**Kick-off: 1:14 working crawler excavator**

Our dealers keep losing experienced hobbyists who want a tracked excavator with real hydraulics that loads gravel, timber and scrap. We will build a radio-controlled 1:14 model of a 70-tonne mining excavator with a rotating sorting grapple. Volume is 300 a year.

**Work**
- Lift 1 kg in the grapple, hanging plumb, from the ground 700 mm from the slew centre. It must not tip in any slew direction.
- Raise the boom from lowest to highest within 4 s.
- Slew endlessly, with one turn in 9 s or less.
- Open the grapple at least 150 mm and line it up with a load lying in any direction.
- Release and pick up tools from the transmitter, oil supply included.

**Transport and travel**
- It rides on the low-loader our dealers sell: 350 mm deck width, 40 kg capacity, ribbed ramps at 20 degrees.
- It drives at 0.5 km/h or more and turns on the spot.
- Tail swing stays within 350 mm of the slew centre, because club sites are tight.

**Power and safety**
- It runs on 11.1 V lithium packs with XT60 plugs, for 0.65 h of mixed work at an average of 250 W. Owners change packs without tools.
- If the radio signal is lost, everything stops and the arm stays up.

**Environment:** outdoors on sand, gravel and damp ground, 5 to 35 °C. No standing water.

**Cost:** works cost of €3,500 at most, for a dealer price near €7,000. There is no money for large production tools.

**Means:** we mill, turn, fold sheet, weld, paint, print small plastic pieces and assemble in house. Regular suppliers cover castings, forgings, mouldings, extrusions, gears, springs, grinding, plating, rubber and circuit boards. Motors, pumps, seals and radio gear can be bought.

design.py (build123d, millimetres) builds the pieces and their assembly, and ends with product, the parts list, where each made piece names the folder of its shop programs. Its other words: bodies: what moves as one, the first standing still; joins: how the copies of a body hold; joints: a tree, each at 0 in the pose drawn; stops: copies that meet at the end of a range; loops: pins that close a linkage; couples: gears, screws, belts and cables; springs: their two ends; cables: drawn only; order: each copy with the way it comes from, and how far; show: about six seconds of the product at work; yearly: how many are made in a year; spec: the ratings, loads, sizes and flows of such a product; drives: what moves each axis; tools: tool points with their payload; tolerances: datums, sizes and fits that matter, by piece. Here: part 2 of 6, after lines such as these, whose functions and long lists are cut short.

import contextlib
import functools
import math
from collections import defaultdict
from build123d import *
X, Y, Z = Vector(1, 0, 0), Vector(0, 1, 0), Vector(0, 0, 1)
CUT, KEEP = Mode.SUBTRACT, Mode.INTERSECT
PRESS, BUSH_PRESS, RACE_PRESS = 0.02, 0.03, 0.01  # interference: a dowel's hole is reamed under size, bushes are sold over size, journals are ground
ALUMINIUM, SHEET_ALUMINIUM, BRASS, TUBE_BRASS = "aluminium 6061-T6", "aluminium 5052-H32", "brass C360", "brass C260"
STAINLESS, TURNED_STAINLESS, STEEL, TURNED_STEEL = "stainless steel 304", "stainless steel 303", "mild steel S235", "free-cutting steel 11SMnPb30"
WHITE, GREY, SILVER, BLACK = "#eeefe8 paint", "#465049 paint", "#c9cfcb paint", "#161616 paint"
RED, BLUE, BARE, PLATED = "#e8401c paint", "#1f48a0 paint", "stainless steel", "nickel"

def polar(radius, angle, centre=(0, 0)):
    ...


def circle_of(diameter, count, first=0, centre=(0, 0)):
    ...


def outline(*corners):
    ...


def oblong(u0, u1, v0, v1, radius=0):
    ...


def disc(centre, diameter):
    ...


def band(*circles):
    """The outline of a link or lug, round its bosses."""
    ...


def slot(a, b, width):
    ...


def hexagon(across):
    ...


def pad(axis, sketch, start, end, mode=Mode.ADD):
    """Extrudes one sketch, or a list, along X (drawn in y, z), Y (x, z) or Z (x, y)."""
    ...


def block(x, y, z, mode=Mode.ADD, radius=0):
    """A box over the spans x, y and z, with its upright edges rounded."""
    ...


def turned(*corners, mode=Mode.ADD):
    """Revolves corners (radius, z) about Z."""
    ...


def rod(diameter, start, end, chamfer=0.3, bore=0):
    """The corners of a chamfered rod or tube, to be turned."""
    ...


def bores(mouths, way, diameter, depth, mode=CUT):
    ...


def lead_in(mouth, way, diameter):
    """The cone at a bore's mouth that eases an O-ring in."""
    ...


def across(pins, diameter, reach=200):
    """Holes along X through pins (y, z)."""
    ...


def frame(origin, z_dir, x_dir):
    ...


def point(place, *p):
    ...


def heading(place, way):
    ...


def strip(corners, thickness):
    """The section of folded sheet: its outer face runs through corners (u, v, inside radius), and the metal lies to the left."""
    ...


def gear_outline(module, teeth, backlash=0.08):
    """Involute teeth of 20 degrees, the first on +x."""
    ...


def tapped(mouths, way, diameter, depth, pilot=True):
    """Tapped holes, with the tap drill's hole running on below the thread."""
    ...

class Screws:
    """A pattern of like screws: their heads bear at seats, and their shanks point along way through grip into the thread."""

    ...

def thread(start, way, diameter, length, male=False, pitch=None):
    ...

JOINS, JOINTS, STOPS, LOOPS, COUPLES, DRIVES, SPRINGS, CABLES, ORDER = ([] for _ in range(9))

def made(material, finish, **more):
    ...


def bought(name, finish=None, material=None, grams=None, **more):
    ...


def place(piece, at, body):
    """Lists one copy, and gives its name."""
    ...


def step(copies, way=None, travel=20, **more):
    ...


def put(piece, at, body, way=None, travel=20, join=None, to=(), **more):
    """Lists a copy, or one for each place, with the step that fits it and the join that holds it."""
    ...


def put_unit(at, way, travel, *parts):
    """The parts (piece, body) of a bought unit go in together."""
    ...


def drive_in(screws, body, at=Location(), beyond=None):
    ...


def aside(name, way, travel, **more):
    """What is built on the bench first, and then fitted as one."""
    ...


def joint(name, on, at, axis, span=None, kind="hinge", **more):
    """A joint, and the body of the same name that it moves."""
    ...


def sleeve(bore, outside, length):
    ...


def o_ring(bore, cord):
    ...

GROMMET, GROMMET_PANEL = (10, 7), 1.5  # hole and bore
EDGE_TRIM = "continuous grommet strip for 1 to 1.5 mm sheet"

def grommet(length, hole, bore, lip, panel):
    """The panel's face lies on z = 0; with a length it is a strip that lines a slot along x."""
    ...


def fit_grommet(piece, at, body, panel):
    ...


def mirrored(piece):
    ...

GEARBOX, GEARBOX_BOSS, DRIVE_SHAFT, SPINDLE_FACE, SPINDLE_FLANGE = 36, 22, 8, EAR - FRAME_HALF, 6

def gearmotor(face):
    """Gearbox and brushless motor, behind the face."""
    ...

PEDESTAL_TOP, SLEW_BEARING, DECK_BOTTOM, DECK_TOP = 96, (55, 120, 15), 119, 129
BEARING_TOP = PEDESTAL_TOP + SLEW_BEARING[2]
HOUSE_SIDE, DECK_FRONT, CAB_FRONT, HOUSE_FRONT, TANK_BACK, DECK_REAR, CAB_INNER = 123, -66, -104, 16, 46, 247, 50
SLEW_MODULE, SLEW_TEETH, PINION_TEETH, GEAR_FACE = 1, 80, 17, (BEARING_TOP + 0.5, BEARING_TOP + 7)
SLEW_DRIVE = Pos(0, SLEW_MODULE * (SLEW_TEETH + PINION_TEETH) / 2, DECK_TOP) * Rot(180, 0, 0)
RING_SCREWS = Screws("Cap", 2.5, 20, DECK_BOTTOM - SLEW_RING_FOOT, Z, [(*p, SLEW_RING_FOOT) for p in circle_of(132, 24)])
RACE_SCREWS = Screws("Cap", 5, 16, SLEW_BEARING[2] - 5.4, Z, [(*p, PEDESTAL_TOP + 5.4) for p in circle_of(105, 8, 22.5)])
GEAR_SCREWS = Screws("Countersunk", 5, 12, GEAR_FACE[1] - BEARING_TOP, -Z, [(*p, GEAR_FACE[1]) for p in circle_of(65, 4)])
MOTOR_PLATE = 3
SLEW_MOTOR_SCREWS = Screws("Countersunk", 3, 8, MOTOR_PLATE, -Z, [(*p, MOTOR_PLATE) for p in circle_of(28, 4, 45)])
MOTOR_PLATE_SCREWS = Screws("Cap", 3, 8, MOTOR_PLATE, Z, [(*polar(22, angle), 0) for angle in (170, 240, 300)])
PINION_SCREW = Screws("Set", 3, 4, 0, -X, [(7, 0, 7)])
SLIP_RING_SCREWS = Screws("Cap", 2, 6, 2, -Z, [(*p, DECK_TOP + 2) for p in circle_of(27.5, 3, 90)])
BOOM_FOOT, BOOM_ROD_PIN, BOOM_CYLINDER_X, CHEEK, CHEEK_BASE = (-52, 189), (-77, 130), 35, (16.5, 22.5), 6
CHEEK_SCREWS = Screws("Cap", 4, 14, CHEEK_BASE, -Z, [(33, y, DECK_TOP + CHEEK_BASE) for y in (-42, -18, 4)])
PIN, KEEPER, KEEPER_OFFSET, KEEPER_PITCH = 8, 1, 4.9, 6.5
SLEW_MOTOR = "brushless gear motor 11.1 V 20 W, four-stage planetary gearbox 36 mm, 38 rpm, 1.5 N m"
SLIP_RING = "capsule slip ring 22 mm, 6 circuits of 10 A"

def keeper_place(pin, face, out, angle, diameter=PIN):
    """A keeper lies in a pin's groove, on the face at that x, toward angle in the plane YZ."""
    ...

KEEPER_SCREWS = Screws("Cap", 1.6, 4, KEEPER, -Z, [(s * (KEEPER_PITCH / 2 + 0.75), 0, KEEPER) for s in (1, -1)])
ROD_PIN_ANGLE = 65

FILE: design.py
@made("steel C45", "steel")
def make_slew_gear():
    pilot = SLEW_BEARING[0] / 2 - 0.03
    with BuildPart() as gear:
        pad(Z, gear_outline(SLEW_MODULE, SLEW_TEETH), *GEAR_FACE)
        turned((0, BEARING_TOP - 2), (pilot - 0.4, BEARING_TOP - 2), (pilot, BEARING_TOP - 1.6), (pilot, BEARING_TOP), (38, BEARING_TOP), (38, GEAR_FACE[0]), (0, GEAR_FACE[0]))
        bores([(0, 0, 100)], Z, 26, 30)
        GEAR_SCREWS.clear()
    return gear.part


PINION_FACE = (DECK_TOP - GEAR_FACE[1] - 0.5, DECK_TOP - GEAR_FACE[0])


@made("steel C45", "steel")
def make_slew_pinion():
    with BuildPart() as pinion:
        pad(Z, gear_outline(SLEW_MODULE, PINION_TEETH), *PINION_FACE)
        turned(*rod(14.2, 3, PINION_FACE[0] + 1))
        bores([(0, 0, 0)], Z, DRIVE_SHAFT, 30)
        tapped([(8, 0, 7)], -X, 3, 5.5, False)
    return pinion.part


def motor_plate_plan(play):
    return band((0, 0, 18.4 + play), *[(s.X, s.Y, 4 + play) for s in MOTOR_PLATE_SCREWS.seats])


@made(ALUMINIUM, "aluminium")
def make_slew_motor_plate():
    """Lies in a pocket of the deck, and lifts out from above with gearmotor and pinion."""
    with BuildPart() as plate:
        pad(Z, motor_plate_plan(0), 0, MOTOR_PLATE)
        bores([(0, 0, 0)], Z, GEARBOX_BOSS, MOTOR_PLATE)
        SLEW_MOTOR_SCREWS.clear()
        MOTOR_PLATE_SCREWS.clear()
    return plate.part


@bought(SLEW_MOTOR, "steel", "steel", 300, threads=SLEW_MOTOR_SCREWS.threads(7))
def make_slew_gearmotor():
    return gearmotor(0)


@bought(SLEW_MOTOR, "steel", "steel", 10)
def make_slew_shaft():
    with BuildPart() as shaft:
        turned(*rod(DRIVE_SHAFT - 0.02, -10, PINION_FACE[1] - 0.5))
        block((3, 5), (-4, 4), (3, 20), CUT)
    return shaft.part


@bought(SLIP_RING, "black plastic", "ABS", 22)
def make_slip_ring_body():
    with BuildPart() as body:
        turned((0, DECK_TOP + 2), (16.4, DECK_TOP + 2), (16.4, DECK_TOP), (11, DECK_TOP), (11, 103), (4.05, 103), (4.05, 110), (0, 110))
        SLIP_RING_SCREWS.clear()
    return body.part


@bought(SLIP_RING, "black plastic", "ABS", 6)
def make_slip_ring_rotor():
    with BuildPart() as rotor:
        turned(*rod(8, 93, 110))
    return rotor.part


@bought("rubber sleeve 7.8 x 12 x 6", "black rubber", "rubber NBR")
def make_rotor_sleeve():
    return sleeve(7.8, 12, 6)


@bought("spring plunger M8 x 16 with acetal pad, 30 N", "blackened steel", "steel", 4, threads=[thread((0, 0, 1.5), Z, 8, 14.5, True, 1.25)])
def make_slew_damper():
    """Rubs on the slew gear and takes out the shake."""
    with BuildPart() as plunger:
        turned((0, 0), (2.5, 0), (2.5, 1.5), (4, 1.5), (4, 16), (0, 16))
        pad(Z, hexagon(4), 13, 16, CUT)
    return plunger.part


@made(ALUMINIUM, WHITE)
def make_left_boom_cheek():
    """Carries the boom's foot, and the rod of a boom cylinder between its boss and its outer lug."""
    eye = (BOOM_CYLINDER_X - 6.3, BOOM_CYLINDER_X + 6.3)
    base, back = DECK_TOP + CHEEK_BASE, DECK_FRONT - 1.5
    with BuildPart() as cheek:
        pad(X, band((*BOOM_ROD_PIN, 9.5), (0, DECK_TOP + 6, 12), (*BOOM_FOOT, 14), (-152, 188, -83)), *CHEEK)
        for span in ((CHEEK[1], eye[0]), (eye[1], eye[1] + 5)):
            pad(X, band((*BOOM_ROD_PIN, 9.5), (-58, DECK_TOP + 2, 4)), *span)
        block((CHEEK[1], eye[1] + 5), (-62, 12), (DECK_TOP, base))
        block(eye, (-70, -57), (DECK_TOP, base), CUT)
        block((0, 60), (back, 20), (110, DECK_TOP), CUT)
        across([BOOM_ROD_PIN], PIN)
        across([BOOM_FOOT], PIN + 2)
        CHEEK_SCREWS.clear()
        KEEPER_SCREWS.at(keeper_place(BOOM_ROD_PIN, CHEEK[0], -1, ROD_PIN_ANGLE)).tap()
    return cheek.part


@made(ALUMINIUM, WHITE)
def make_right_boom_cheek():
    return mirrored(make_left_boom_cheek())


@bought("wrapped composite bush 8 x 10 x 6", "bronze", "bronze")
def make_pivot_bush():
    return sleeve(PIN + 0.02, PIN + 2 + BUSH_PRESS, 6)


@made(STAINLESS, PLATED)
def make_pin_keeper():
    with BuildPart() as keeper:
        pad(Z, oblong(-6.2, 6.2, -2.1, 2.1, 0.6), 0, KEEPER)
        KEEPER_SCREWS.clear()
    return keeper.part


def keeper_pin(length, diameter=PIN):
    """z = 0 is the face that the keeper lies on; the pin ends in a dummy grease nipple."""
    r, root = diameter / 2 - 0.015, diameter / 2 - 1.3
    with BuildPart() as pin:
        turned((0, -length), (r - 0.5, -length), (r, 0.5 - length), (r, -0.05), (root, -0.05), (root, KEEPER + 0.05), (r, KEEPER + 0.05), (r, 1.9), (r - 0.3, 2.2), (1.2, 2.2), (1.2, 3), (0.9, 3.3), (0, 3.3))
    return pin.part


def fit_pin(piece, length, pin, face, out, angle, body, at=Location(), diameter=PIN, comes=1, beyond=None):
    keeper = at * keeper_place(pin, face, out, angle, diameter)
    put(piece, at * frame((face, *pin), X * out, Y), body, heading(at, X * out * comes), length + 0.5 + 4 * (comes < 0))
    put("Pin keeper", keeper, body, path=[tuple(heading(at, Vector(0, *polar(2, angle)))), tuple(heading(at, X * out * 6)), *([beyond] if beyond else [])])
    drive_in(KEEPER_SCREWS, body, keeper, beyond)


ROD_PIN_LENGTH = 29


@made(TURNED_STAINLESS, BARE)
def make_rod_pin():
    return keeper_pin(ROD_PIN_LENGTH)


WEIGHT_FOOT, HOUSE_EAVE, HOUSE_TOP, HOUSE_RIDGE, TAIL, TONGUE = 115, 219, 225.5, 113, 304, (85, 274)
WEIGHT_SCREWS = Screws("Cap", 5, 16, 4.5, Z, [(x, 262, DECK_TOP - 4.5) for x in (-66, -22, 22, 66)])


def weight_pocket():
    """The cored hollow."""
    with BuildPart() as pocket:
        extrude(Pos(0, DECK_REAR, 0) * (Plane.XZ * oblong(-106, 106, 150, 211, 12)), 34, dir=Y, taper=4)
        fillet(pocket.faces().sort_by(Axis.Y)[-1].edges(), 5)
    return pocket.part


def weight_casting():
    def level(z, side, rear):
        half = HOUSE_SIDE - side
        return Pos(0, 0, z) * outline((half, DECK_REAR), (half - 1.5, TAIL - 9 - rear, 14), (0, TAIL + 4 - rear, 500), (1.5 - half, TAIL - 9 - rear, 14), (-half, DECK_REAR))

    with BuildPart() as weight:
        loft([level(WEIGHT_FOOT, 0, 7), level(145, 0, 0), level(185, 0, 0), level(HOUSE_EAVE, 0, 6), level(HOUSE_TOP, HOUSE_SIDE - HOUSE_RIDGE, 12)], ruled=True)
        pad(X, outline((DECK_REAR, WEIGHT_FOOT), (TAIL + 5, WEIGHT_FOOT + 1.5), (TAIL + 5, HOUSE_TOP - 1.5), (DECK_REAR, HOUSE_TOP)), -130, 130, KEEP)
        add(weight_pocket(), mode=CUT)
    return weight.part


@made("cast iron", WHITE)
def make_counterweight():
    with BuildPart() as weight:
        add(weight_casting())
        block((-TONGUE[0] - 0.5, TONGUE[0] + 0.5), (DECK_REAR - 20, TONGUE[1] + 0.5), (110, DECK_TOP), CUT, 9)
        WEIGHT_SCREWS.tap()
    return weight.part



TANK, TANK_TOP, TANK_FLOOR, TANK_LID = ((-HOUSE_SIDE, -50), (-26, TANK_BACK - 0.5)), 180, DECK_TOP + 7, 4
TANK_CORNERS = [(x + 4.5 * s, y + 4.5 * t) for x, s in zip(TANK[0], (1, -1)) for y, t in zip(TANK[1], (1, -1))]
TANK_SCREWS = Screws("Cap", 3, 12, 6.5, Z, [(x, y, DECK_TOP - 6.5) for x, y in TANK_CORNERS])
GASKET, GASKET_SQUEEZED = 0.5, 0.4
SIGHT_GLASS, FILLER = (TANK[0][0], 10, 164), (-78, 18, TANK_TOP + GASKET_SQUEEZED + TANK_LID)
TANK_LID_SCREWS = Screws("Countersunk", 2.5, 10, TANK_LID + GASKET_SQUEEZED, -Z, [(x, y, FILLER[2]) for x, y in TANK_CORNERS])
SUCTION, TANK_RETURN, SUCTION_THREAD = (-93, TANK[1][1], 146), (-70, TANK[1][1], 160), 8
RAILING_X, RAILING_SPAN, RAILING_TOP, RAILING_ROD, RAILING_BASE = -120, (-35, 41), 254, 2.5, 5
RAILING_SCREWS = Screws("Cap", 2, 8, RAILING_BASE, -Z, [(RAILING_X, y, FILLER[2] + RAILING_BASE) for y in (-14, 30)])


@made(ALUMINIUM, WHITE, threads=[thread(SIGHT_GLASS, X, 10, 4.5, pitch=1), thread(SUCTION, -Y, SUCTION_THREAD, 4.5, pitch=1)])
def make_oil_tank():
    """Holds 170 ml; the rods draw 35 ml as they all run out."""
    with BuildPart() as tank:
        block(*TANK, (DECK_TOP, TANK_TOP), radius=2)
        block((TANK[0][0] + 4.5, TANK[0][1] - 4.5), (TANK[1][0] + 4.5, TANK[1][1] - 4.5), (TANK_FLOOR, TANK_TOP), CUT, 12)
        tapped([TANK_RETURN], -Y, 5, 8, False)
        bores([SUCTION], -Y, SUCTION_THREAD, 8)
        bores([SIGHT_GLASS], X, 10, 8)
        TANK_SCREWS.tap()
        TANK_LID_SCREWS.tap()
    return tank.part


@made("rubber NBR", "black rubber")
def make_tank_gasket():
    with BuildPart() as gasket:
        block(*TANK, (TANK_TOP, TANK_TOP + GASKET), radius=2)
        block((TANK[0][0] + 4.5, TANK[0][1] - 4.5), (TANK[1][0] + 4.5, TANK[1][1] - 4.5), (TANK_TOP, TANK_TOP + 1), CUT, 12)
        bores([(x, y, TANK_TOP) for x, y in TANK_CORNERS], Z, 2.9, 1)
    return gasket.part


@made(SHEET_ALUMINIUM, GREY, threads=[thread(FILLER, -Z, 10, TANK_LID, pitch=1)])
def make_tank_lid():
    top = FILLER[2]
    with BuildPart() as lid:
        block(*TANK, (top - TANK_LID, top), radius=2)
        bores([(*FILLER[:2], 170)], Z, 10, 20)
        RAILING_SCREWS.tap(through=TANK_LID)
        TANK_LID_SCREWS.clear()
    return lid.part


FINE_TEN = thread((0, 0, 0), -Z, 10, 4.5, True, 1)


@bought("breather filler plug M10x1 with seal", "black plastic", "PA6", threads=[FINE_TEN])
def make_filler_plug():
    with BuildPart() as plug:
        turned((0, -4.5), (5, -4.5), (5, 0), (7, 0), (7, 4), (6, 5), (0, 5))
    return plug.part


@bought("oil sight glass M10x1 with seal", "brass", "brass", 4, threads=[FINE_TEN])
def make_sight_glass():
    with BuildPart() as glass:
        pad(Z, hexagon(12), 0, 2.5)
        turned((0, -4.5), (5, -4.5), (5, 0), (0, 0))
        bores([(0, 0, 1.5)], Z, 8, 2)
    return glass.part


# thread, its length, across flats, length outside, bore
FITTING_SIZES = {"Suction fitting": (SUCTION_THREAD, 6, 11, 12, 4), "Hose fitting": (5, 4.5, 7, 9, 2.5), "Valve fitting": (5, 4.5, 7, 8, 1.5), "Throttle fitting": (5, 4.5, 7, 12, 1.5), "Hose nipple": (3, 2.5, 4.5, 6, 1.5)}


def hose_fitting(size, stud, nut, length, bore):
    with BuildPart() as fitting:
        pad(Z, hexagon(nut), 0, 2)
        turned((0, -stud), (size / 2, -stud), (size / 2, 0), (nut / 2 - 0.2, 2), (nut / 2 - 0.2, length - 0.4), (nut / 2 - 0.6, length), (0, length))
        bores([(0, 0, -stud)], Z, bore, 20)
    return fitting.part


@bought("compression fitting M8x1 with seal, for 6 x 4 hose", PLATED, "brass", threads=[thread((0, 0, 0), -Z, *FITTING_SIZES["Suction fitting"][:2], True, 1)])
def make_suction_fitting():
    return hose_fitting(*FITTING_SIZES["Suction fitting"])


@bought("compression fitting M5 with seal, for 4 x 2.5 hose", PLATED, "brass", threads=[thread((0, 0, 0), -Z, *FITTING_SIZES["Hose fitting"][:2], True)])
def make_hose_fitting():
    return hose_fitting(*FITTING_SIZES["Hose fitting"])


@bought("compression fitting M5 with seal, for 3 x 2 hose", PLATED, "brass", threads=[thread((0, 0, 0), -Z, *FITTING_SIZES["Valve fitting"][:2], True)])
def make_valve_fitting():
    return hose_fitting(*FITTING_SIZES["Valve fitting"])


@bought("adjustable barrel throttle M5 with seal, for 3 x 2 hose, set to 15 ml/min", PLATED, "brass", threads=[thread((0, 0, 0), -Z, *FITTING_SIZES["Throttle fitting"][:2], True)])
def make_throttle_fitting():
    """One in each of the rotator's lines sets its speed."""
    return hose_fitting(*FITTING_SIZES["Throttle fitting"])


@bought("hose nipple M3 with seal and sleeve, for 3 x 2 hose", PLATED, "brass", threads=[thread((0, 0, 0), -Z, *FITTING_SIZES["Hose nipple"][:2], True)])
def make_hose_nipple():
    return hose_fitting(*FITTING_SIZES["Hose nipple"])


def fit_ports(piece, mouths, way, body, at=Location()):
    """Screws fittings into ports, and gives each one's free end for a hose."""
    out = heading(at, way)
    put(piece, [Plane(point(at, m), z_dir=out).location for m in mouths], body, out, 6)
    return [(body, point(at, m) + out * FITTING_SIZES[piece][3], out) for m in mouths]


# The pump set is drawn along z, from the motor's face toward the pump.
PUMP_SET, PUMP_HEIGHT, BELL = frame((-87, 140, DECK_TOP + 28), -Y, X), 28, 26
PUMP_MOTOR, PUMP = "brushless outrunner motor 5055, 11.1 V 400 W, 580 KV", "external gear pump 0.25 cm3, 8 MPa, 1.2 l/min"
MOTOR_SCREWS = Screws("Countersunk", 4, 10, 5, -Z, [(*p, 5) for p in circle_of(30, 4, 45)])
PUMP_SCREWS = Screws("Cap", 3, 10, 4, -Z, [(x, y, BELL + 4) for x in (-19, 19) for y in (-10, 10)])
BELL_SCREWS = Screws("Cap", 4, 14, 5.5, Y, [(x, -PUMP_HEIGHT - 5.5, 14) for x in (-19, 19)])
COUPLING_SCREWS = [Screws("Set", 3, 4, 0, -Y, [(0, 6.5, z)]) for z in (10, 20)]
PUMP_INLET, PUMP_OUTLET = (*tuple(point(PUMP_SET.inverse(), *SUCTION))[:2], BELL + 32), (8, 8, BELL + 32)  # the inlet faces the tank's port


@made(ALUMINIUM, "black anodised aluminium")
def make_pump_bracket():
    with BuildPart() as bracket:
        pad(Z, outline((-24, -PUMP_HEIGHT), (24, -PUMP_HEIGHT), (24, 14), (14, 22), (-14, 22), (-24, 14)), 0, BELL)
        pad(Z, oblong(-15.8, 15.8, -15.8, 15.8, 5), 5, BELL, CUT)
        pad(Z, oblong(-6, 6, 0, 30), 5, BELL, CUT)
        bores([(0, 0, 0)], Z, 12, 5)
        MOTOR_SCREWS.clear()
        PUMP_SCREWS.tap()
        BELL_SCREWS.tap()
    return bracket.part


@bought(PUMP_MOTOR, "red anodised aluminium", "aluminium, copper", 190, threads=MOTOR_SCREWS.threads(6))
def make_pump_motor_stator():
    with BuildPart() as stator:
        turned((3.05, 0), (20, 0), (25, -5), (25, -10), (20, -10), (20, -46), (3.05, -46))
        MOTOR_SCREWS.tap(through=6)
    return stator.part


@bought(PUMP_MOTOR, "black steel", "steel", 140)
def make_pump_motor_rotor():
    with BuildPart() as rotor:
        turned((0, 14), (2.99, 14), (2.99, -47), (20.5, -47), (20.5, -10.5), (25, -10.5), (25, -50), (18, -55), (0, -55))
        block((-4, 4), (2.5, 4), (6, 14), CUT)
    return rotor.part


@bought(PUMP, "aluminium", "aluminium, steel", 150, threads=[thread(PUMP_INLET, -Z, SUCTION_THREAD, 8, pitch=1), thread(PUMP_OUTLET, -Z, 5, 6)])
def make_gear_pump():
    with BuildPart() as pump:
        block((-23, 23), (-17, 17), (BELL, BELL + 4), radius=3)
        block((-15, 15), (-17, 17), (BELL + 4, BELL + 32), radius=4)
        bores([(0, 0, BELL)], Z, 6.1, 12)
        bores([PUMP_INLET], -Z, SUCTION_THREAD, 8)
        tapped([PUMP_OUTLET], -Z, 5, 6)
        PUMP_SCREWS.clear()
    return pump.part


@bought(PUMP, "steel", "steel", 5)
def make_pump_shaft():
    with BuildPart() as shaft:
        turned(*rod(5.98, 16, BELL + 12))
        block((-4, 4), (2.5, 4), (16, 24), CUT)
    return shaft.part


@made(TURNED_STEEL, "blackened steel")
def make_pump_coupling():
    with BuildPart() as coupling:
        turned(*rod(14, 6.5, 23.5, bore=6))
        for screws in COUPLING_SCREWS:
            tapped([screws.seats[0] + Y], -Y, 3, 6, False)
    return coupling.part


# The valve bank is drawn about its first spool: six rotary spools between a pressure gallery (+y) and a return gallery (-y).
VALVES = ("rotation", "coupler", "boom", "stick", "tilt", "jaws")
VALVE_BANK, VALVE_PITCH, VALVE_BODY, VALVE_HEIGHT, SPOOL = Pos(-14, 122, DECK_TOP + 6), 18, (-14, 12), 26, 8
GALLERIES, WORK_PORTS, TIE_RODS = [(y, 9) for y in (4.85, -4.85)], [(x, VALVE_BODY[0], 13) for x in (-4.6, 4.6)], [(-10, 3.5), (8.5, 22)]
SPOOL_TAIL, SPOOL_STEP, SPOOL_FLATS, SEAL_RECESS = 7, 5, (7.7, 14), 0.75  # the tail is thinner, so that its seal goes in clear of the ports
SPOOL_SEALS, SERVO_SEAT, BANK_END, INLET, BLANK = (2.3, 22.5), 42.3, VALVE_PITCH * (len(VALVES) - 0.5), 16, 10
BANK_PLATES = ((-VALVE_PITCH / 2 - INLET, -VALVE_PITCH / 2), (BANK_END, BANK_END + BLANK))
BANK_SCREWS = Screws("Cap", 3, 12, 6.5, Z, [(sum(span) / 2, y, -12.5) for span in BANK_PLATES for y in (-4, 6)])
FRAME_SCREWS = Screws("Cap", 2.5, 8, 2, -Z, [(sum(span) / 2, y, SERVO_SEAT) for span in BANK_PLATES for y in (-9, 7)])
SERVO_SCREWS = Screws("Pan", 2, 5, 2.5, -Z, [(0, y, SERVO_SEAT + 2.5) for y in (-8.6, 19.2)])
RELIEF = (sum(BANK_PLATES[0]) / 2 + 1.5, VALVE_BODY[1], GALLERIES[0][1])
SERVO, SPLINE = "digital hobby servo micro 20 g, metal gears, 6 V, 0.3 N m", 4.8
SPLINE_SCREW = Screws("Set", 2, 3, 0, Y, [(0, -SPLINE / 2 - 3, SERVO_SEAT - 10.3)])  # locks the spool to its servo once both are centred


@made(BRASS, "brass")
def make_valve_section():
    half, step = VALVE_PITCH / 2, SPOOL_STEP - 0.6
    with BuildPart() as section:
        block((-half, half), VALVE_BODY, (0, VALVE_HEIGHT))
        bores([(0, 0, 0)], Z, SPOOL_TAIL, VALVE_HEIGHT)
        bores([(0, 0, step)], Z, SPOOL, VALVE_HEIGHT)
        for diameter, z in ((SPOOL, VALVE_HEIGHT), (SPOOL_TAIL, step)):
            lead_in((0, 0, z), -Z, diameter)
        across(GALLERIES, 2.5)
        bores([(half, *g) for g in GALLERIES], -X, 5.6, SEAL_RECESS)
        across(TIE_RODS, 3.2)
        tapped(WORK_PORTS, Y, 5, 5.8)
        bores(WORK_PORTS, Y, 2, 16.5)
    return section.part


@made("stainless steel 420", "ground steel")
def make_valve_spool():
    """Turned either way, its two flats join one work port to pressure and the other to return."""
    r, tail, top = SPOOL / 2 - 0.003, SPOOL_TAIL / 2 - 0.025, SERVO_SEAT - 8.5  # ground to match its section's bore
    groove = lambda land, root, z: ((land, z - 0.7), (root, z - 0.7), (root, z + 0.7), (land, z + 0.7))
    with BuildPart() as spool:
        turned((0, -2.5), (tail - 0.4, -2.5), (tail, -2.1), (tail, -0.85), (3, -0.85), (3, -0.1), (tail, -0.1), *groove(tail, 2.7, SPOOL_SEALS[0]), (tail, SPOOL_STEP), (r - 0.2, SPOOL_STEP), (r, SPOOL_STEP + 0.2),
               *groove(r, 3.2, SPOOL_SEALS[1]), (r, VALVE_HEIGHT + 0.1), (5, VALVE_HEIGHT + 0.1), (5, top - 0.3), (4.7, top), (0, top))
        bores([(0, 0, top)], -Z, SPLINE + 0.1, 3.2)
        tapped(SPLINE_SCREW.seats, Y, SPLINE_SCREW.diameter, 4, False)
        for s in (1, -1):
            block((-5, 5), (s * 2.5, s * 5), SPOOL_FLATS, CUT)
    return spool.part


@bought("ORING 6x1")
def make_spool_seal():
    return o_ring(6.2, 1)


@bought("ORING 5x1")
def make_small_seal():
    return o_ring(5, 1)


@bought("ORING 3.5x1")
def make_gallery_seal():
    return o_ring(3.5, 1)


@bought("DIN6799 6")
def make_spool_clip():
    with BuildPart() as clip:
        pad(Z, disc((0, 0), 12), 0, 0.7)
        pad(Z, [disc((0, 0), 6), oblong(0, 7, -2.63, 2.63)], 0, 0.7, CUT)
    return clip.part


def bank_plate(span):
    block(span, VALVE_BODY, (-6, SERVO_SEAT - 2))
    across(TIE_RODS, 3.2)
    BANK_SCREWS.tap()
    FRAME_SCREWS.tap()


@made(ALUMINIUM, "aluminium", threads=[thread(RELIEF, -Y, 6, 5)])
def make_inlet_plate():
    outer, inner = BANK_PLATES[0]
    with BuildPart() as plate:
        bank_plate(BANK_PLATES[0])
        across(GALLERIES, 2.5)
        bores([(inner, *g) for g in GALLERIES], -X, 5.6, SEAL_RECESS)
        tapped([(outer, *g) for g in GALLERIES], X, 5, 5.8)
        tapped([RELIEF], -Y, 6, 5)
        bores([RELIEF], -Y, 3, VALVE_BODY[1] - GALLERIES[1][0])
    return plate.part


@made(ALUMINIUM, "aluminium")
def make_end_plate():
    with BuildPart() as plate:
        bank_plate(BANK_PLATES[1])
        across(GALLERIES[:1], 2.5)
        tapped([(BANK_PLATES[1][1], *GALLERIES[0])], -X, 5, 5.8)
    return plate.part


@bought("relief valve cartridge M6, adjustable 2 to 8 MPa, set to 4", "brass", "brass", 9, threads=[thread((0, 0, 0), -Z, 6, 3.5, True, 1)])
def make_relief_valve():
    with BuildPart() as valve:
        pad(Z, hexagon(8), 0, 10)
        turned((0, -12), (1.48, -12), (1.48, -9), (0.8, -9), (0.8, -3.5), (3, -3.5), (3, 0), (2, 10), (2, 14), (4, 14), (4, 18), (0, 18))
        pad(Z, hexagon(3), 15, 18, CUT)
    return valve.part


TIE_LENGTH = 145


@bought(f"ROD M3x{TIE_LENGTH}")
def make_tie_rod():
    with BuildPart() as tie:
        turned(*rod(3, -TIE_LENGTH, 0))
    return tie.part


@bought("ISO4032 M3")
def make_tie_nut():
    with BuildPart() as nut:
        pad(Z, hexagon(5.5), 0, 2.4)
        bores([(0, 0, 0)], Z, 3, 3)
    return nut.part


@made(STAINLESS, BARE)
def make_servo_frame():
    with BuildPart() as plate:
        block((BANK_PLATES[0][0], BANK_PLATES[1][1]), (VALVE_BODY[0], 24), (SERVO_SEAT - 2, SERVO_SEAT), radius=2)
        for k in range(len(VALVES)):
            block((k * VALVE_PITCH - 6.4, k * VALVE_PITCH + 6.4), (-6.3, 16.9), (30, 50), CUT)
            SERVO_SCREWS.at(Pos(k * VALVE_PITCH, 0)).tap(through=2)
        FRAME_SCREWS.clear()
    return plate.part


@bought(SERVO, "black plastic", "PA6-GF30", 19.3)
def make_servo_case():
    """It hangs with its output down."""
    with BuildPart() as case:
        block((-6.1, 6.1), (-6.1, 16.7), (SERVO_SEAT - 4.3, SERVO_SEAT + 18.4), radius=1)
        block((-6.1, 6.1), (-10.85, 21.45), (SERVO_SEAT, SERVO_SEAT + 2.5), radius=1)
        pad(Z, disc((0, 0), 11.6), SERVO_SEAT - 8.3, SERVO_SEAT - 4.3)
        bores([(0, 0, SERVO_SEAT - 8.3)], Z, SPLINE + 0.1, 4)
        SERVO_SCREWS.clear()
    return case.part


@bought(SERVO, "brass", "brass", 0.7)
def make_servo_output():
    with BuildPart() as output:
        turned(*rod(SPLINE, SERVO_SEAT - 11.6, SERVO_SEAT - 4.3, 0.2))
    return output.part


SPLITTER, SPLITTER_HEIGHT = Pos(0, -42, DECK_TOP), 11
SPLITTER_INLETS, SPLITTER_OUTLETS = [(x, 7, 4.5) for x in (-7, 7)], [(x, y, SPLITTER_HEIGHT) for x in (-7, 7) for y in (-3.8, 2)]
SPLITTER_SCREWS = Screws("Cap", 2.5, 16, SPLITTER_HEIGHT, -Z, [(0, y, SPLITTER_HEIGHT) for y in (-3.5, 3.5)])


@made(ALUMINIUM, "#1f3f90 anodised aluminium")
def make_boom_splitter():
    """Shares each of the boom valve's lines between the two cylinders."""
    with BuildPart() as part:
        block((-11, 11), (-7, 7), (0, SPLITTER_HEIGHT), radius=1)
        for ports, way, depth in ((SPLITTER_INLETS, -Y, 10.3), (SPLITTER_OUTLETS, -Z, 9)):
            tapped(ports, way, 3, 3.5, False)
            bores(ports, way, 2.5, depth)
        SPLITTER_SCREWS.clear()
    return part.part


COOLER, FILTER, MANOMETER = Pos(-117, 220, DECK_TOP), Pos(-54, 88, DECK_TOP), Pos(108, 168, DECK_TOP)
COOLER_PORTS, FILTER_PORTS, GAUGE_PORT = [(6, y, 52) for y in (-13, 13)], [(0, s * 10, 41) for s in (1, -1)], (-12, 0, 30)
COOLER_SCREWS = Screws("Cap", 3, 10, 6.5, Z, [(6, y, -6.5) for y in (-14, 14)])
FOOT_SCREWS = Screws("Cap", 3, 10, 6.5, Z, [(0, y, -6.5) for y in (-5, 5)])
FAN_SCREWS = Screws("Cap", 3, 14, 10, -X, [(22, y, 26 + z) for y in (-16, 16) for z in (-16, 16)])


@bought("oil cooler 40 x 40, M5 ports", "aluminium", "aluminium", 45, threads=[*COOLER_SCREWS.threads(5), *FAN_SCREWS.threads(5), *[thread(p, -Z, 5, 5) for p in COOLER_PORTS]])
def make_oil_cooler():
    with BuildPart() as cooler:
        block((0, 12), (-21, 21), (0, 52), radius=1)
        pad(X, [oblong(-13, 13, z, z + 2) for z in range(11, 41, 4)], 0, 12, CUT)
        for screws in (COOLER_SCREWS, FAN_SCREWS):
            screws.tap(through=5)
        tapped(COOLER_PORTS, -Z, 5, 5, False)
    return cooler.part


@bought("fan 40 x 40 x 10, 12 V 1 W", "black plastic", "PBT-GF30", 15)
def make_cooler_fan():
    with BuildPart() as fan:
        pad(X, oblong(-20, 20, 6, 46, 3), 12, 22)
        pad(X, [outline(*(polar(r, a + t, (0, 26)) for r, t in ((9, 0), (18.5, 5), (18.5, 38), (9, 30)))) for a in range(0, 360, 60)], 12, 22, CUT)
        FAN_SCREWS.clear()
    return fan.part


@bought("return oil filter 25 um, M5 ports", "aluminium", "aluminium", 40, threads=[*FOOT_SCREWS.threads(5), *[thread(p, -Y * math.copysign(1, p[1]), 5, 5) for p in FILTER_PORTS]])
def make_oil_filter():
    with BuildPart() as unit:
        turned(*rod(18, 0, 34, 1))
        block((-9, 9), (-10, 10), (34, 48), radius=2)
        FOOT_SCREWS.tap(through=5)
        for p in FILTER_PORTS:
            tapped([p], -Y * math.copysign(1, p[1]), 5, 5, False)
    return unit.part


@bought("pressure gauge 27 mm, 10 MPa, with pressure and temperature sender, on its foot", "chrome", "brass", 45, threads=[*FOOT_SCREWS.threads(5), thread(GAUGE_PORT, X, 5, 5)])
def make_pressure_gauge():
    with BuildPart() as gauge:
        block((-4, 4), (-9, 9), (0, 20), radius=1)
        pad(X, disc((0, 30), 27), -4, 8)
        pad(X, disc((0, 30), 10), GAUGE_PORT[0], -4)
        pad(X, disc((0, 30), 24), 7, 8, CUT)
        FOOT_SCREWS.tap(through=5)
        tapped([GAUGE_PORT], X, 5, 5, False)
    return gauge.part


# ================================================================ ELECTRICS

BATTERY, BATTERY_SIZE, PANEL, BATTERY_PAD = Pos(2, 203, DECK_TOP), (118, 67, 56.5), 1.2, 5
BATTERY_TOP = PANEL + BATTERY_PAD + BATTERY_SIZE[2]
CELLS = (88, PANEL + BATTERY_PAD + 74)  # length and top of the pack's high end
BATTERY_SOCKET, MAIN_FUSE = Pos(44, -22, BATTERY_TOP), Pos(101, 193.5, DECK_TOP) * Rot(0, 0, 90)
TRAY_SCREWS = Screws("Pan", 2.5, 6, PANEL, -Z, [(x, y, PANEL) for x in (-40, 40) for y in (-18, 18)])
BOARD, BOARD_SIZE, STANDOFF = Pos(66, 62, DECK_TOP + 6), (76, 62, 1.6), 6
BOARD_HOLES = [(s * (BOARD_SIZE[0] / 2 - 4.5), t * (BOARD_SIZE[1] / 2 - 4.5)) for s in (1, -1) for t in (1, -1)]
BOARD_OUTLETS = [(22, 18), (4, 20), (-6, 22), (-13, 22), (-20, 22), (-27, 16), (-24, -5), (-28, 6), (-28, -14)]

BOARD_SCREWS = Screws("Cap", 3, 14, STANDOFF + BOARD_SIZE[2], -Z, [(*p, BOARD_SIZE[2]) for p in BOARD_HOLES])
SHELF, SHELF_POSTS = 196, [(x, y) for x in (23, 108) for y in (33, 66)]
SHELF_SLOT_AT, SHELF_SLOT = (66, 62), (52, 8)
SHELF_FOOT_SCREWS = Screws("Cap", 3, 12, 6.5, Z, [(*p, DECK_TOP - 6.5) for p in SHELF_POSTS])
SHELF_SCREWS = Screws("Pan", 3, 6, PANEL, -Z, [(*p, SHELF + PANEL) for p in SHELF_POSTS])
CONTROLLERS = {"left track": Pos(74, 186, DECK_TOP), "right track": Pos(74, 224, DECK_TOP), "slew": Pos(93, 224, DECK_TOP)}
PUMP_CONTROLLER, REGULATOR, SPEAKER = Pos(8, 157, DECK_TOP), Pos(60, 156, DECK_TOP), Pos(-34, 62, DECK_TOP)
RECEIVERS, SOUND_MODULE = [Pos(x, 44, SHELF + PANEL) for x in (46, 85)], Pos(66, 80, SHELF + PANEL)


@made(STAINLESS, BARE)
def make_battery_tray():
    half = BATTERY_SIZE[1] / 2 + PANEL + 0.3
    with BuildPart() as tray:
        pad(X, strip([(-half, 26), (-half, 0, 1.5), (half, 0, 1.5), (half, 26)], PANEL), -55, 55)
        pad(Y, disc(tuple(point(BATTERY.inverse() * VALVE_BANK, *RELIEF))[::2], 8), -half, 0, CUT)  # for the key that sets the relief valve
        TRAY_SCREWS.clear()
    return tray.part


@bought("hook-and-loop pad 70 x 20 x 5, self-adhesive", "black fabric", "fabric", 2)
def make_battery_pad():
    with BuildPart() as part:
        block((-35, 35), (-10, 10), (PANEL, PANEL + BATTERY_PAD))
    return part.part


@bought("lithium battery pack 3S 11.1 V 20 Ah of twelve 21700 cells, with protection board, thermistor and XT60 socket", "#27324f plastic", "lithium ion", 1000)
def make_battery():
    """The cells stand in its high end; the low end has the socket, and leaves room for the motor leads."""
    with BuildPart() as pack:
        block((-BATTERY_SIZE[0] / 2, BATTERY_SIZE[0] / 2), (-BATTERY_SIZE[1] / 2, BATTERY_SIZE[1] / 2), (PANEL + BATTERY_PAD, CELLS[1]), radius=4)
        block((CELLS[0] - BATTERY_SIZE[0] / 2, BATTERY_SIZE[0]), (-BATTERY_SIZE[1], BATTERY_SIZE[1]), (BATTERY_TOP, CELLS[1] + 5), CUT)
        add(BATTERY_SOCKET * make_battery_plug(), mode=CUT)
    return pack.part


@bought("XT60 plug with lead cover, 60 A", "yellow plastic", "PA6", 5)
def make_battery_plug():
    with BuildPart() as plug:
        for out, span in ((0, (-7, 0)), (1, (0, 12))):
            pad(Z, outline((-6.8 - out, -3 - out), (4.8 + out, -3 - out), (6.8 + out, -1 - out), (6.8 + out, 1 + out), (4.8 + out, 3 + out), (-6.8 - out, 3 + out)), *span)
    return plug.part


@bought("in-line blade fuse holder with cap and 4 mm2 leads, fuse 30 A", "black plastic", "PA6", 22)
def make_main_fuse():
    """Behind the long service door; its cap pulls off upward."""
    with BuildPart() as holder:
        block((-6, 6), (-11, 11), (0, 18), radius=2)
        block((-6.5, 6.5), (-11.5, 11.5), (18, 34), radius=2.5)
    return holder.part


@made("FR4", "green")
def make_power_board():
    """Main switch, and outlets to the four controllers, the regulator, the sound module and the fan."""
    with BuildPart() as board:
        block((-BOARD_SIZE[0] / 2, BOARD_SIZE[0] / 2), (-BOARD_SIZE[1] / 2, BOARD_SIZE[1] / 2), (0, BOARD_SIZE[2]), radius=2)
        bores([(*p, 0) for p in BOARD_HOLES], Z, 3.2, 2)
    return board.part


@bought("nylon spacer 3.2 x 6 x 6", "white plastic", "PA6")
def make_board_spacer():
    return sleeve(3.2, 6, STANDOFF)


@made(ALUMINIUM, "aluminium")
def make_shelf_post():
    height = SHELF - DECK_TOP
    with BuildPart() as post:
        turned(*rod(7, 0, height))
        tapped([(0, 0, 0)], Z, 3, 6.5)
        tapped([(0, 0, height)], -Z, 3, 6.5)
    return post.part


@made(STAINLESS, BARE)
def make_radio_shelf():
    (x0, y0), (x1, y1) = SHELF_POSTS[0], SHELF_POSTS[-1]
    with BuildPart() as shelf:
        block((x0 - 4, x1 + 4), (y0 - 4, y1 + 30), (SHELF, SHELF + PANEL), radius=3)
        pad(Z, slot(*[(SHELF_SLOT_AT[0] + s * SHELF_SLOT[0] / 2, SHELF_SLOT_AT[1]) for s in (-1, 1)], SHELF_SLOT[1]), SHELF, SHELF + PANEL, CUT)
        SHELF_SCREWS.clear()
    return shelf.part


@bought(f"{EDGE_TRIM}, 130 long", "black rubber", "rubber", flexible=True)
def make_shelf_trim():
    return grommet(*SHELF_SLOT, SHELF_SLOT[1] - 1.5, 1, PANEL)


def module(length, width, height, fins=0):
    """A cased unit that is stuck down with foam tape; its sockets lie in a well on top."""
    with BuildPart() as unit:
        block((-length / 2, length / 2), (-width / 2, width / 2), (0, height), radius=1.5)
        pad(X, [oblong(y, y + 1.5, height - 3, height) for y in (3 * (k - fins / 2) + 0.75 for k in range(fins))] or oblong(-2.5, 2.5, height - 1.5, height), 2 - length / 2, length / 2 - 2, CUT)
    return unit.part


@bought("brushless speed controller 3S 20 A, reversing", "black plastic", "ABS, aluminium", 28)
def make_drive_controller():
    return module(16, 32, 24, 8)


@bought("brushless speed controller 3S 60 A", "red anodised aluminium", "aluminium", 65)
def make_pump_controller():
    return module(56, 16, 30, 4)


@bought("switching regulator 11.1 V to 6 V, 8 A", "blue plastic", "ABS", 20)
def make_servo_regulator():
    return module(40, 14, 20)


@bought("radio receiver 2.4 GHz, 10 channels, with failsafe", "black plastic", "ABS", 16)
def make_receiver():
    return module(38, 24, 14)


@bought("sound and light controller module 11.1 V 5 W", "black plastic", "ABS", 30)
def make_sound_module():
    return module(56, 24, 14)


@bought("boxed speaker 28 mm, 4 ohm 3 W", "black plastic", "ABS", 30)
def make_speaker():
    with BuildPart() as speaker:
        block((-9, 9), (-15, 15), (0, 32), radius=2)
        pad(X, disc((0, 16), 25), 7.5, 9, CUT)
    return speaker.part


def fit_slew():
    with aside("slew ring", -Z, 30):
        put("Slew ring", Location(), "slew")
        put_unit(Location(), -Z, 20, ("Slew bearing outer", "slew"), ("Slew bearing inner", "chassis"))
        drive_in(RACE_SCREWS, "slew")
        put("Slew gear", Location(), "chassis", Z, 20)
        drive_in(GEAR_SCREWS, "chassis")
    drive_in(RING_SCREWS, "slew")


def fit_slew_drive():
    turned_to_mesh = SLEW_DRIVE * Rot(0, 0, 90 + 180 / PINION_TEETH)
    with aside("slew gearmotor", Z, 25):
        motor = [place("Slew gearmotor", SLEW_DRIVE, "slew"), place("Slew shaft", turned_to_mesh, "slew pinion")]
        step(motor)
        put("Slew motor plate", SLEW_DRIVE, "slew", -Z, 20)
        drive_in(SLEW_MOTOR_SCREWS, "slew", SLEW_DRIVE)
        pinion = put("Slew pinion", turned_to_mesh, "slew pinion", -Z, 20)
        drive_in(PINION_SCREW, "slew pinion", turned_to_mesh)
    drive_in(MOTOR_PLATE_SCREWS, "slew", SLEW_DRIVE)
    joint("slew", "chassis", (0, 0, DECK_BOTTOM), Z)
    joint("slew pinion", "slew", SLEW_DRIVE.position, Z)
    COUPLES.append({"follows": "slew pinion", "drive": "slew", "ratio": SLEW_TEETH / PINION_TEETH, "between": [pinion, "Slew gear-1"]})
    DRIVES.append({"joint": "slew", "by": motor, "rated": 6.4, "peak": 6.4, "speed": 48})


def fit_valves():
    """Gives the free ends of the bank's fittings."""
    ends = {}
    with aside("valve bank", Z, 30):
        put("Inlet plate", VALVE_BANK, "slew")
        for k in range(len(VALVES) + 1):
            at = VALVE_BANK * Pos(k * VALVE_PITCH, 0)
            put("Gallery seal", [at * frame((-VALVE_PITCH / 2 - SEAL_RECESS / 2, *g), X, Y) for g in GALLERIES], "slew", X, 5)
            if k == len(VALVES):
                break
            valve = f"{VALVES[k]} valve"
            with aside(valve, X, 10):
                put("Valve section", at, "slew")
                with aside(f"{VALVES[k]} spool", Z, 32):
                    put("Valve spool", at, valve)
                    for seal, z in (("Spool seal", SPOOL_SEALS[1]), ("Small seal", SPOOL_SEALS[0])):
                        put(seal, at * Pos(0, 0, z), valve, -Z, z + 5)
                put("Spool clip", at * Pos(0, 0, -0.82) * Rot(0, 0, 90), valve, -Y, 12, "snap", f"Valve spool-{k + 1}")
                ends[valve] = fit_ports("Throttle fitting" if VALVES[k] == "rotation" else "Valve fitting", WORK_PORTS, -Y, "slew", at)
            joint(valve, "slew", at.position, Z, [-45, 45])
        put("End plate", VALVE_BANK, "slew", X, 10)
        middle = (BANK_PLATES[0][0] + BANK_PLATES[1][1]) / 2
        put("Tie rod", [VALVE_BANK * frame((middle + TIE_LENGTH / 2, *p), X, Y) for p in TIE_RODS], "slew", X, TIE_LENGTH)
        for face, way in ((BANK_PLATES[0][0], -X), (BANK_PLATES[1][1], X)):
            put("Tie nut", [VALVE_BANK * frame((face, *p), way, Y) for p in TIE_RODS], "slew", way, 8)
        ends["pressure"], ends["return"] = fit_ports("Hose fitting", [(BANK_PLATES[0][0], *g) for g in GALLERIES], -X, "slew", VALVE_BANK)
        ends["gauge"], = fit_ports("Hose fitting", [(BANK_PLATES[1][1], *GALLERIES[0])], X, "slew", VALVE_BANK)
        put("Relief valve", VALVE_BANK * frame(RELIEF, Y, X), "slew", Y, 14)
        put("Servo frame", VALVE_BANK, "slew", Z, 10)
        drive_in(FRAME_SCREWS, "slew", VALVE_BANK)
        for k, name in enumerate(VALVES):
            at = VALVE_BANK * Pos(k * VALVE_PITCH, 0)
            servo = put_unit(at, Z, 15, ("Servo case", "slew"), ("Servo output", f"{name} valve"))
            drive_in(SERVO_SCREWS, "slew", at)
            drive_in(SPLINE_SCREW, f"{name} valve", at)
            DRIVES.append({"joint": f"{name} valve", "by": servo, "rated": 0.1, "peak": 0.3, "speed": 600})
    drive_in(BANK_SCREWS, "slew", VALVE_BANK)
    return ends


def fit_oil_supply():
    """Gives the free ends of its fittings."""
    ends = {}
    with aside("tank", Z, 20):
        put("Oil tank", Location(), "slew")
        put("Sight glass", frame(SIGHT_GLASS, -X, Y), "slew", -X, 6)
        put("Tank gasket", Location(), "slew", Z, 5)
        put("Tank lid", Location(), "slew", Z, 5)
        drive_in(TANK_LID_SCREWS, "slew")
        put("Filler plug", Pos(FILLER), "slew", Z, 6)
    drive_in(TANK_SCREWS, "slew")
    ends["tank out"], = fit_ports("Suction fitting", [SUCTION], Y, "slew")
    ends["tank in"], = fit_ports("Hose fitting", [TANK_RETURN], Y, "slew")
    with aside("pump set", Z, 20):
        put("Pump bracket", PUMP_SET, "slew")
        motor = put_unit(PUMP_SET, Y, 16, ("Pump motor stator", "slew"), ("Pump motor rotor", "pump"))
        drive_in(MOTOR_SCREWS, "slew", PUMP_SET)
        put("Pump coupling", PUMP_SET, "pump", -Y, 22)
        put_unit(PUMP_SET, -Y, 12, ("Gear pump", "slew"), ("Pump shaft", "pump"))
        for screws in (PUMP_SCREWS, *COUPLING_SCREWS):
            drive_in(screws, "slew" if screws is PUMP_SCREWS else "pump", PUMP_SET)
        ends["pump in"], = fit_ports("Suction fitting", [PUMP_INLET], Z, "slew", PUMP_SET)
        ends["pump out"], = fit_ports("Hose fitting", [PUMP_OUTLET], Z, "slew", PUMP_SET)
    drive_in(BELL_SCREWS, "slew", PUMP_SET)
    joint("pump", "slew", PUMP_SET.position, Y)
    DRIVES.append({"joint": "pump", "by": motor, "rated": 0.35, "peak": 0.55, "speed": 30000})
    with aside("cooler", Z, 20):
        put("Oil cooler", COOLER, "slew")
        put("Cooler fan", COOLER, "slew", X, 5)
        drive_in(FAN_SCREWS, "slew", COOLER)
        ends["cooler in"], ends["cooler out"] = fit_ports("Hose fitting", COOLER_PORTS, Z, "slew", COOLER)
    drive_in(COOLER_SCREWS, "slew", COOLER)
    put("Boom splitter", SPLITTER, "slew", Z, 20)
    drive_in(SPLITTER_SCREWS, "slew", SPLITTER)
    ends["splitter in"], ends["splitter out"] = (fit_ports("Hose nipple", ports, way, "slew", SPLITTER) for ports, way in ((SPLITTER_INLETS, Y), (SPLITTER_OUTLETS, Z)))
    put("Oil filter", FILTER, "slew", Z, 20)
    (ends["filter in"],), (ends["filter out"],) = (fit_ports("Hose fitting", [p], Y * math.copysign(1, p[1]), "slew", FILTER) for p in FILTER_PORTS)
    put("Pressure gauge", MANOMETER, "slew", Z, 20)
    ends["gauge in"], = fit_ports("Hose fitting", [GAUGE_PORT], -X, "slew", MANOMETER)
    for at in (FILTER, MANOMETER):
        drive_in(FOOT_SCREWS, "slew", at)
    return ends


def fit_electrics():
    tray = put("Battery tray", BATTERY, "slew", Z, 20)
    drive_in(TRAY_SCREWS, "slew", BATTERY)
    put("Battery pad", BATTERY, "slew", Z, 30, "glue", tray)
    put("Board spacer", [BOARD * Pos(*p, -STANDOFF) for p in BOARD_HOLES], "slew", Z, 10)
    put("Power board", BOARD, "slew", Z, 20)
    drive_in(BOARD_SCREWS, "slew", BOARD)
    for piece, at in (("Drive controller", list(CONTROLLERS.values())), ("Pump controller", PUMP_CONTROLLER), ("Servo regulator", REGULATOR), ("Speaker", SPEAKER), ("Main fuse", MAIN_FUSE)):
        put(piece, at, "slew", Z, 70, "glue", "Deck-1")  # on foam tape
    put("Shelf post", [Pos(*p, DECK_TOP) for p in SHELF_POSTS], "slew", Z, 20)
    drive_in(SHELF_FOOT_SCREWS, "slew")
    shelf = put("Radio shelf", Location(), "slew", Z, 10)
    drive_in(SHELF_SCREWS, "slew")
    fit_grommet("Shelf trim", Pos(*SHELF_SLOT_AT, SHELF + PANEL), "slew", shelf)
    put("Receiver", RECEIVERS, "slew", Z, 10, "glue", shelf)
    put("Sound module", SOUND_MODULE, "slew", Z, 10, "glue", shelf)

# ================================================================ HOUSE

ROOF_PLATE, FLANGE, SILL, SEAM = 2, 11, 136.5, 0.5
ROOF_SEAT = HOUSE_TOP - ROOF_PLATE
DOOR_SEAMS, HOUSE_CORNER = (108.5, 210, DECK_REAR - 1), -47
SERVICE_DOORS = list(zip(DOOR_SEAMS, DOOR_SEAMS[1:]))
LATCH_HEIGHT, LATCH_BACK, KNUCKLE = 178, 9.5, 1.4
LEFT_WALL, RIGHT_WALL = (HOUSE_FRONT, DOOR_SEAMS[0] - SEAM / 2), (TANK_BACK, DECK_REAR - SEAM)
WALL_FEET = {"left": [(117, y) for y in (36, 90)], "right": [(-117, y) for y in (66, 130, 188)], "front": [(x, HOUSE_FRONT + 7) for x in (-32, 66, 100)], "step": [(x, TANK_BACK + 6) for x in (-104, -60)]}
WALL_HEADS = {"left": [(107, y) for y in (36, 102)], "right": [(-107, y) for y in (66, 150, 236)], "front": [(x, HOUSE_FRONT + 7) for x in (-32, 20, 90)], "step": [(x, TANK_BACK + 6) for x in (-92, -60)]}
CLINCH_HOLE, HOSE_SLOTS, HOSE_SLOT, CAB_LEADS = 4.2, [(s * 28, 181) for s in (1, -1)], (12, 20), (80, 140)
WALL_SCREWS = {k: Screws("Countersunk", 2.5, 14, DECK_TOP - DECK_BOTTOM, Z, [(*p, DECK_BOTTOM) for p in points]) for k, points in WALL_FEET.items()}
ROOF_SCREWS = {k: Screws("Countersunk", 2.5, 5, ROOF_PLATE, -Z, [(*p, HOUSE_TOP) for p in points]) for k, points in WALL_HEADS.items()}
POSTS, POST_X = [y - 2 for y in DOOR_SEAMS[1:2]] + [DOOR_SEAMS[2] - 4.5], (106, HOUSE_SIDE - PANEL - 1.2)
POST_FOOT_SCREWS = Screws("Cap", 3, 12, 6.5, Z, [(116, 0, DECK_TOP - 6.5)])
POST_HEAD_SCREWS = Screws("Countersunk", 2, 8, ROOF_PLATE, -Z, [(109, 0, HOUSE_TOP)])
HOOD, HOOD_FRONT, HOOD_BACK, HOOD_WALL = ((-75, 75), (157, 241)), 256, 245, 3
HOOD_MAGNETS = [(x, y) for x in (-69.5, 69.5) for y in (162.5, 235.5)]
LIDS = [(x, x + 34) for x in (30, 68)], (36, 96)
LID_SCREWS = Screws("Pan", 2, 4, 0.8, -Z, [(0, s * 27.5, HOUSE_TOP + 0.8) for s in (1, -1)])
CLEANER, POWER_BUTTON = Pos(98, 219, HOUSE_TOP), Pos(-32, 100, HOUSE_TOP)
CLEANER_SCREW = Screws("Cap", 3, 8, ROOF_PLATE, Z, [(0, 0, -ROOF_PLATE)])
HANDRAIL_X, HANDRAIL_ROD, HANDRAIL_HEIGHT = 110.5, 2, 12.5
HANDRAILS = {"Long handrail": (86, [111]), "Middle handrail": (50, [45]), "Short handrail": (24, [213])}


@bought("CLINCH M2.5", "hardened stainless steel", "hardened stainless steel")
def make_clinch_nut():
    with BuildPart() as nut:
        turned((1.25, -0.9), (CLINCH_HOLE / 2, -0.9), (CLINCH_HOLE / 2, 0), (3.15, 0), (3.15, 1.5), (1.25, 1.5))
    return nut.part


def clinch_holes(key):
    bores([(*p, DECK_TOP) for p in WALL_FEET[key]], Z, CLINCH_HOLE, PANEL)
    bores([(*p, ROOF_SEAT) for p in WALL_HEADS[key]], -Z, CLINCH_HOLE, PANEL)


def side_wall(span, door=False):
    """The left side's section, with the sloping eave."""
    slope = (HOUSE_TOP - HOUSE_EAVE) / (HOUSE_SIDE - HOUSE_RIDGE)
    if door:
        line = [(HOUSE_SIDE, SILL), (HOUSE_SIDE, HOUSE_EAVE, 1.5), (HOUSE_RIDGE + 1, HOUSE_TOP - slope)]
    else:
        line = [(HOUSE_SIDE - FLANGE, DECK_TOP), (HOUSE_SIDE, DECK_TOP, 1.5), (HOUSE_SIDE, HOUSE_EAVE, 1.5), (HOUSE_RIDGE + ROOF_PLATE / slope, ROOF_SEAT, 1.5), (HOUSE_RIDGE - FLANGE, ROOF_SEAT)]
    pad(Y, strip(line, PANEL), *span)


def cross_wall(y, span, key):
    pad(X, strip([(y + FLANGE, ROOF_SEAT), (y, ROOF_SEAT, 1.5), (y, DECK_TOP, 1.5), (y + FLANGE, DECK_TOP)], PANEL), *span)
    for s in (1, -1):
        pad(Y, outline((s * 130, 213), (s * (HOUSE_SIDE - PANEL - 0.3), HOUSE_EAVE - 1.3), (s * 116, HOUSE_EAVE + 1.3), (s * 100, HOUSE_EAVE + 1.3), (s * 100, 230), (s * 130, 230)), y - 1, y + 20, CUT)
        block((s * 110, s * 130), (y - 1, y + 20), (120, DECK_TOP + 3.2), CUT)
    clinch_holes(key)


@made(STAINLESS, WHITE)
def make_left_wall():
    with BuildPart() as wall:
        side_wall(LEFT_WALL)
        clinch_holes("left")
    return wall.part


@made(STAINLESS, WHITE)
def make_right_wall():
    """With the cooler's louvres."""
    with BuildPart() as left:
        side_wall(RIGHT_WALL)
        block((100, 122), (196, 250), (120, DECK_TOP + 3.2), CUT)
        block((121, 125), (196, 250), (120, DECK_TOP + 3.2), CUT)
    with BuildPart() as wall:
        add(mirrored(left.part))
        pad(X, [slot((y, z), (y + 36, z), 2.5) for y in (150, 200) for z in range(146, 206, 7)], -130, -120, CUT)
        clinch_holes("right")
    return wall.part


@made(STAINLESS, WHITE)
def make_front_wall():
    with BuildPart() as wall:
        cross_wall(HOUSE_FRONT + 1, (HOUSE_CORNER, HOUSE_SIDE - PANEL - 0.3), "front")
        pad(Y, [slot((x - HOSE_SLOT[0] / 2, z), (x + HOSE_SLOT[0] / 2, z), HOSE_SLOT[1]) for x, z in HOSE_SLOTS] + [disc(CAB_LEADS, GROMMET[0])], 0, 22, CUT)
    return wall.part


@bought(f"{EDGE_TRIM}, 85 long", "black rubber", "rubber", flexible=True)
def make_hose_slot_trim():
    return grommet(*HOSE_SLOT, HOSE_SLOT[1] - 1.5, 1, PANEL)


@made(STAINLESS, WHITE)
def make_step_wall():
    """Behind the tank; its return closes the corner to the front wall."""
    with BuildPart() as wall:
        cross_wall(TANK_BACK, (PANEL + 0.3 - HOUSE_SIDE, HOUSE_CORNER - 7), "step")
        pad(Z, strip([(HOUSE_CORNER - 8, TANK_BACK + PANEL), (HOUSE_CORNER - 0.3, TANK_BACK + PANEL, 1.5), (HOUSE_CORNER - 0.3, HOUSE_FRONT + 1)][::-1], PANEL), DECK_TOP + 4, ROOF_SEAT - 4)
        pad(Y, [disc(SUCTION[::2], 16), disc(TANK_RETURN[::2], 12)], 40, 50, CUT)
    return wall.part


def service_door(span):
    with BuildPart() as door:
        side_wall((span[0] + SEAM / 2 + KNUCKLE / 2 * (span[0] > DOOR_SEAMS[0]), span[1] - KNUCKLE / 2 - 0.1), door=True)
        pad(X, oblong(span[0] + LATCH_BACK - 5, span[0] + LATCH_BACK + 5, LATCH_HEIGHT - 3.5, LATCH_HEIGHT + 3.5, 1), 120, 125, CUT)
    return door.part


@made(STAINLESS, WHITE)
def make_long_service_door():
    return service_door(SERVICE_DOORS[0])


@made(STAINLESS, WHITE)
def make_short_service_door():
    return service_door(SERVICE_DOORS[1])


@made("resin", "black plastic")
def make_door_latch():
    """A finger pull shaped like a paddle latch; drawn on the door's outer face."""
    with BuildPart() as latch:
        pad(X, oblong(-6.2, 6.2, -4.6, 4.6, 1.2), 0, 0.8)
        pad(X, oblong(-4.8, 4.8, -3.3, 3.3, 1), -2.6, 0)
        pad(X, oblong(-0.5, 3.8, -2.3, 2.3, 0.5), -1.6, 1, CUT)
        pad(X, [disc((-3, z), 1.4) for z in (-1.4, 1.4)], 0.4, 1, CUT)
    return latch.part


PIANO_HINGE, HINGE_SPAN = "miniature piano friction hinge 60 x 12, 25 N mm, painted", (148, 208)


def piano_leaf(first, leaf):
    with BuildPart() as part:
        pad(Z, leaf, *HINGE_SPAN)
        for k in range(first, 5, 2):
            start = HINGE_SPAN[0] + 12 * k
            pad(Z, [disc((0, 0), KNUCKLE), oblong(-PANEL - 0.6 - 0.6 * (not first), 0, -0.3, 0.3)], start + 0.1, start + 11.9)
    return part.part


@bought(PIANO_HINGE, WHITE, "brass", 2)
def make_piano_hinge_post_leaf():
    return piano_leaf(0, oblong(-PANEL - 1.2, -PANEL - 0.65, -6, 0.3))


@bought(PIANO_HINGE, WHITE, "brass", 2)
def make_piano_hinge_door_leaf():
    with BuildPart() as leaf:
        add(piano_leaf(1, oblong(-PANEL - 0.6, -PANEL, -6, -0.5)))
        for k in (1, 3):
            block((-PANEL - 0.6, -PANEL), (-0.6, 0), (HINGE_SPAN[0] + 12 * k + 0.1, HINGE_SPAN[0] + 12 * k + 11.9))
    return leaf.part


@made(ALUMINIUM, WHITE)
def make_door_post():
    with BuildPart() as post:
        pad(Y, outline((POST_X[0], DECK_TOP), (POST_X[1], DECK_TOP), (POST_X[1], HOUSE_EAVE - 2), (HOUSE_RIDGE - 1, ROOF_SEAT), (POST_X[0], ROOF_SEAT)), -4.5, 4.5)
        POST_FOOT_SCREWS.tap()
        POST_HEAD_SCREWS.tap()
    return post.part


@made(SHEET_ALUMINIUM, WHITE)
def make_house_roof():
    with BuildPart() as roof:
        pad(Z, outline((HOUSE_RIDGE, HOUSE_FRONT), (HOUSE_RIDGE, DECK_REAR - SEAM), (-HOUSE_RIDGE, DECK_REAR - SEAM), (-HOUSE_RIDGE, TANK_BACK), (HOUSE_CORNER - 2, TANK_BACK, 1), (HOUSE_CORNER - 2, HOUSE_FRONT)), ROOF_SEAT, HOUSE_TOP)
        block((-63, 63), (HOOD[1][0] + 9, HOOD[1][1] - 2), (220, 230), CUT, 3)
        for span in LIDS[0]:
            block((span[0] + 3, span[1] - 3), (LIDS[1][0] + 6, LIDS[1][1] - 6), (220, 230), CUT, 2)
            LID_SCREWS.at(Pos(sum(span) / 2, sum(LIDS[1]) / 2)).tap(through=ROOF_PLATE)
        pad(Z, [slot((x, 70), (x, 130), 2.5) for x in range(-92, -44, 6)], 220, 230, CUT)
        bores([(*p, 220) for p in HOOD_MAGNETS], Z, 5.1, 10)
        bores([POWER_BUTTON.position - Z * 5], Z, 12.2, 10)
        bores([(HANDRAIL_X, y + dy, 220) for length, starts in HANDRAILS.values() for y in starts for dy in (0, length)], Z, HANDRAIL_ROD + 0.1, 10)
        for screws in (*ROOF_SCREWS.values(), CLEANER_SCREW.at(CLEANER), *(POST_HEAD_SCREWS.at(Pos(0, y)) for y in POSTS)):
            screws.clear()
    return roof.part


@made(STAINLESS, GREY)
def make_radio_lid():
    half = (LIDS[1][1] - LIDS[1][0]) / 2
    with BuildPart() as lid:
        block((-17, 17), (-half - 1, half + 1), (HOUSE_TOP, HOUSE_TOP + 0.8), radius=2)
        pad(Z, [slot((-10, y), (10, y), 1.5) for y in range(-20, 21, 5)], 220, 230, CUT)
        LID_SCREWS.clear()
    return lid.part


@made(ALUMINIUM, GREY)
def make_engine_hood():
    """Lifts off for the battery."""
    (x0, x1), (y0, y1) = HOOD
    with BuildPart() as hood:
        block(*HOOD, (HOUSE_TOP, HOOD_FRONT), radius=6)
        pad(X, outline((y0 - 1, HOUSE_TOP), (y1 + 1, HOUSE_TOP), (y1 + 1, HOOD_BACK), (y0 + 12, HOOD_FRONT), (y0 - 1, HOOD_FRONT)), x0, x1, KEEP)
        block((x0 + 10, x1 - 10), (y0 + HOOD_WALL, y1 - HOOD_WALL), (HOUSE_TOP, HOOD_BACK - 2), CUT, 6.5)
        block((x0 + 10, x1 - 10), (y0 + HOOD_WALL, y0 + 40), (HOUSE_TOP, HOOD_BACK + 4), CUT, 6.5)
        pad(Z, [slot((x, y0 + 22), (x, y1 - 14), 4.2) for x in range(-48, 49, 12)], HOUSE_TOP, HOOD_FRONT, CUT)
        bores([(*p, HOUSE_TOP) for p in HOOD_MAGNETS], Z, 5.1, 2)
    return hood.part
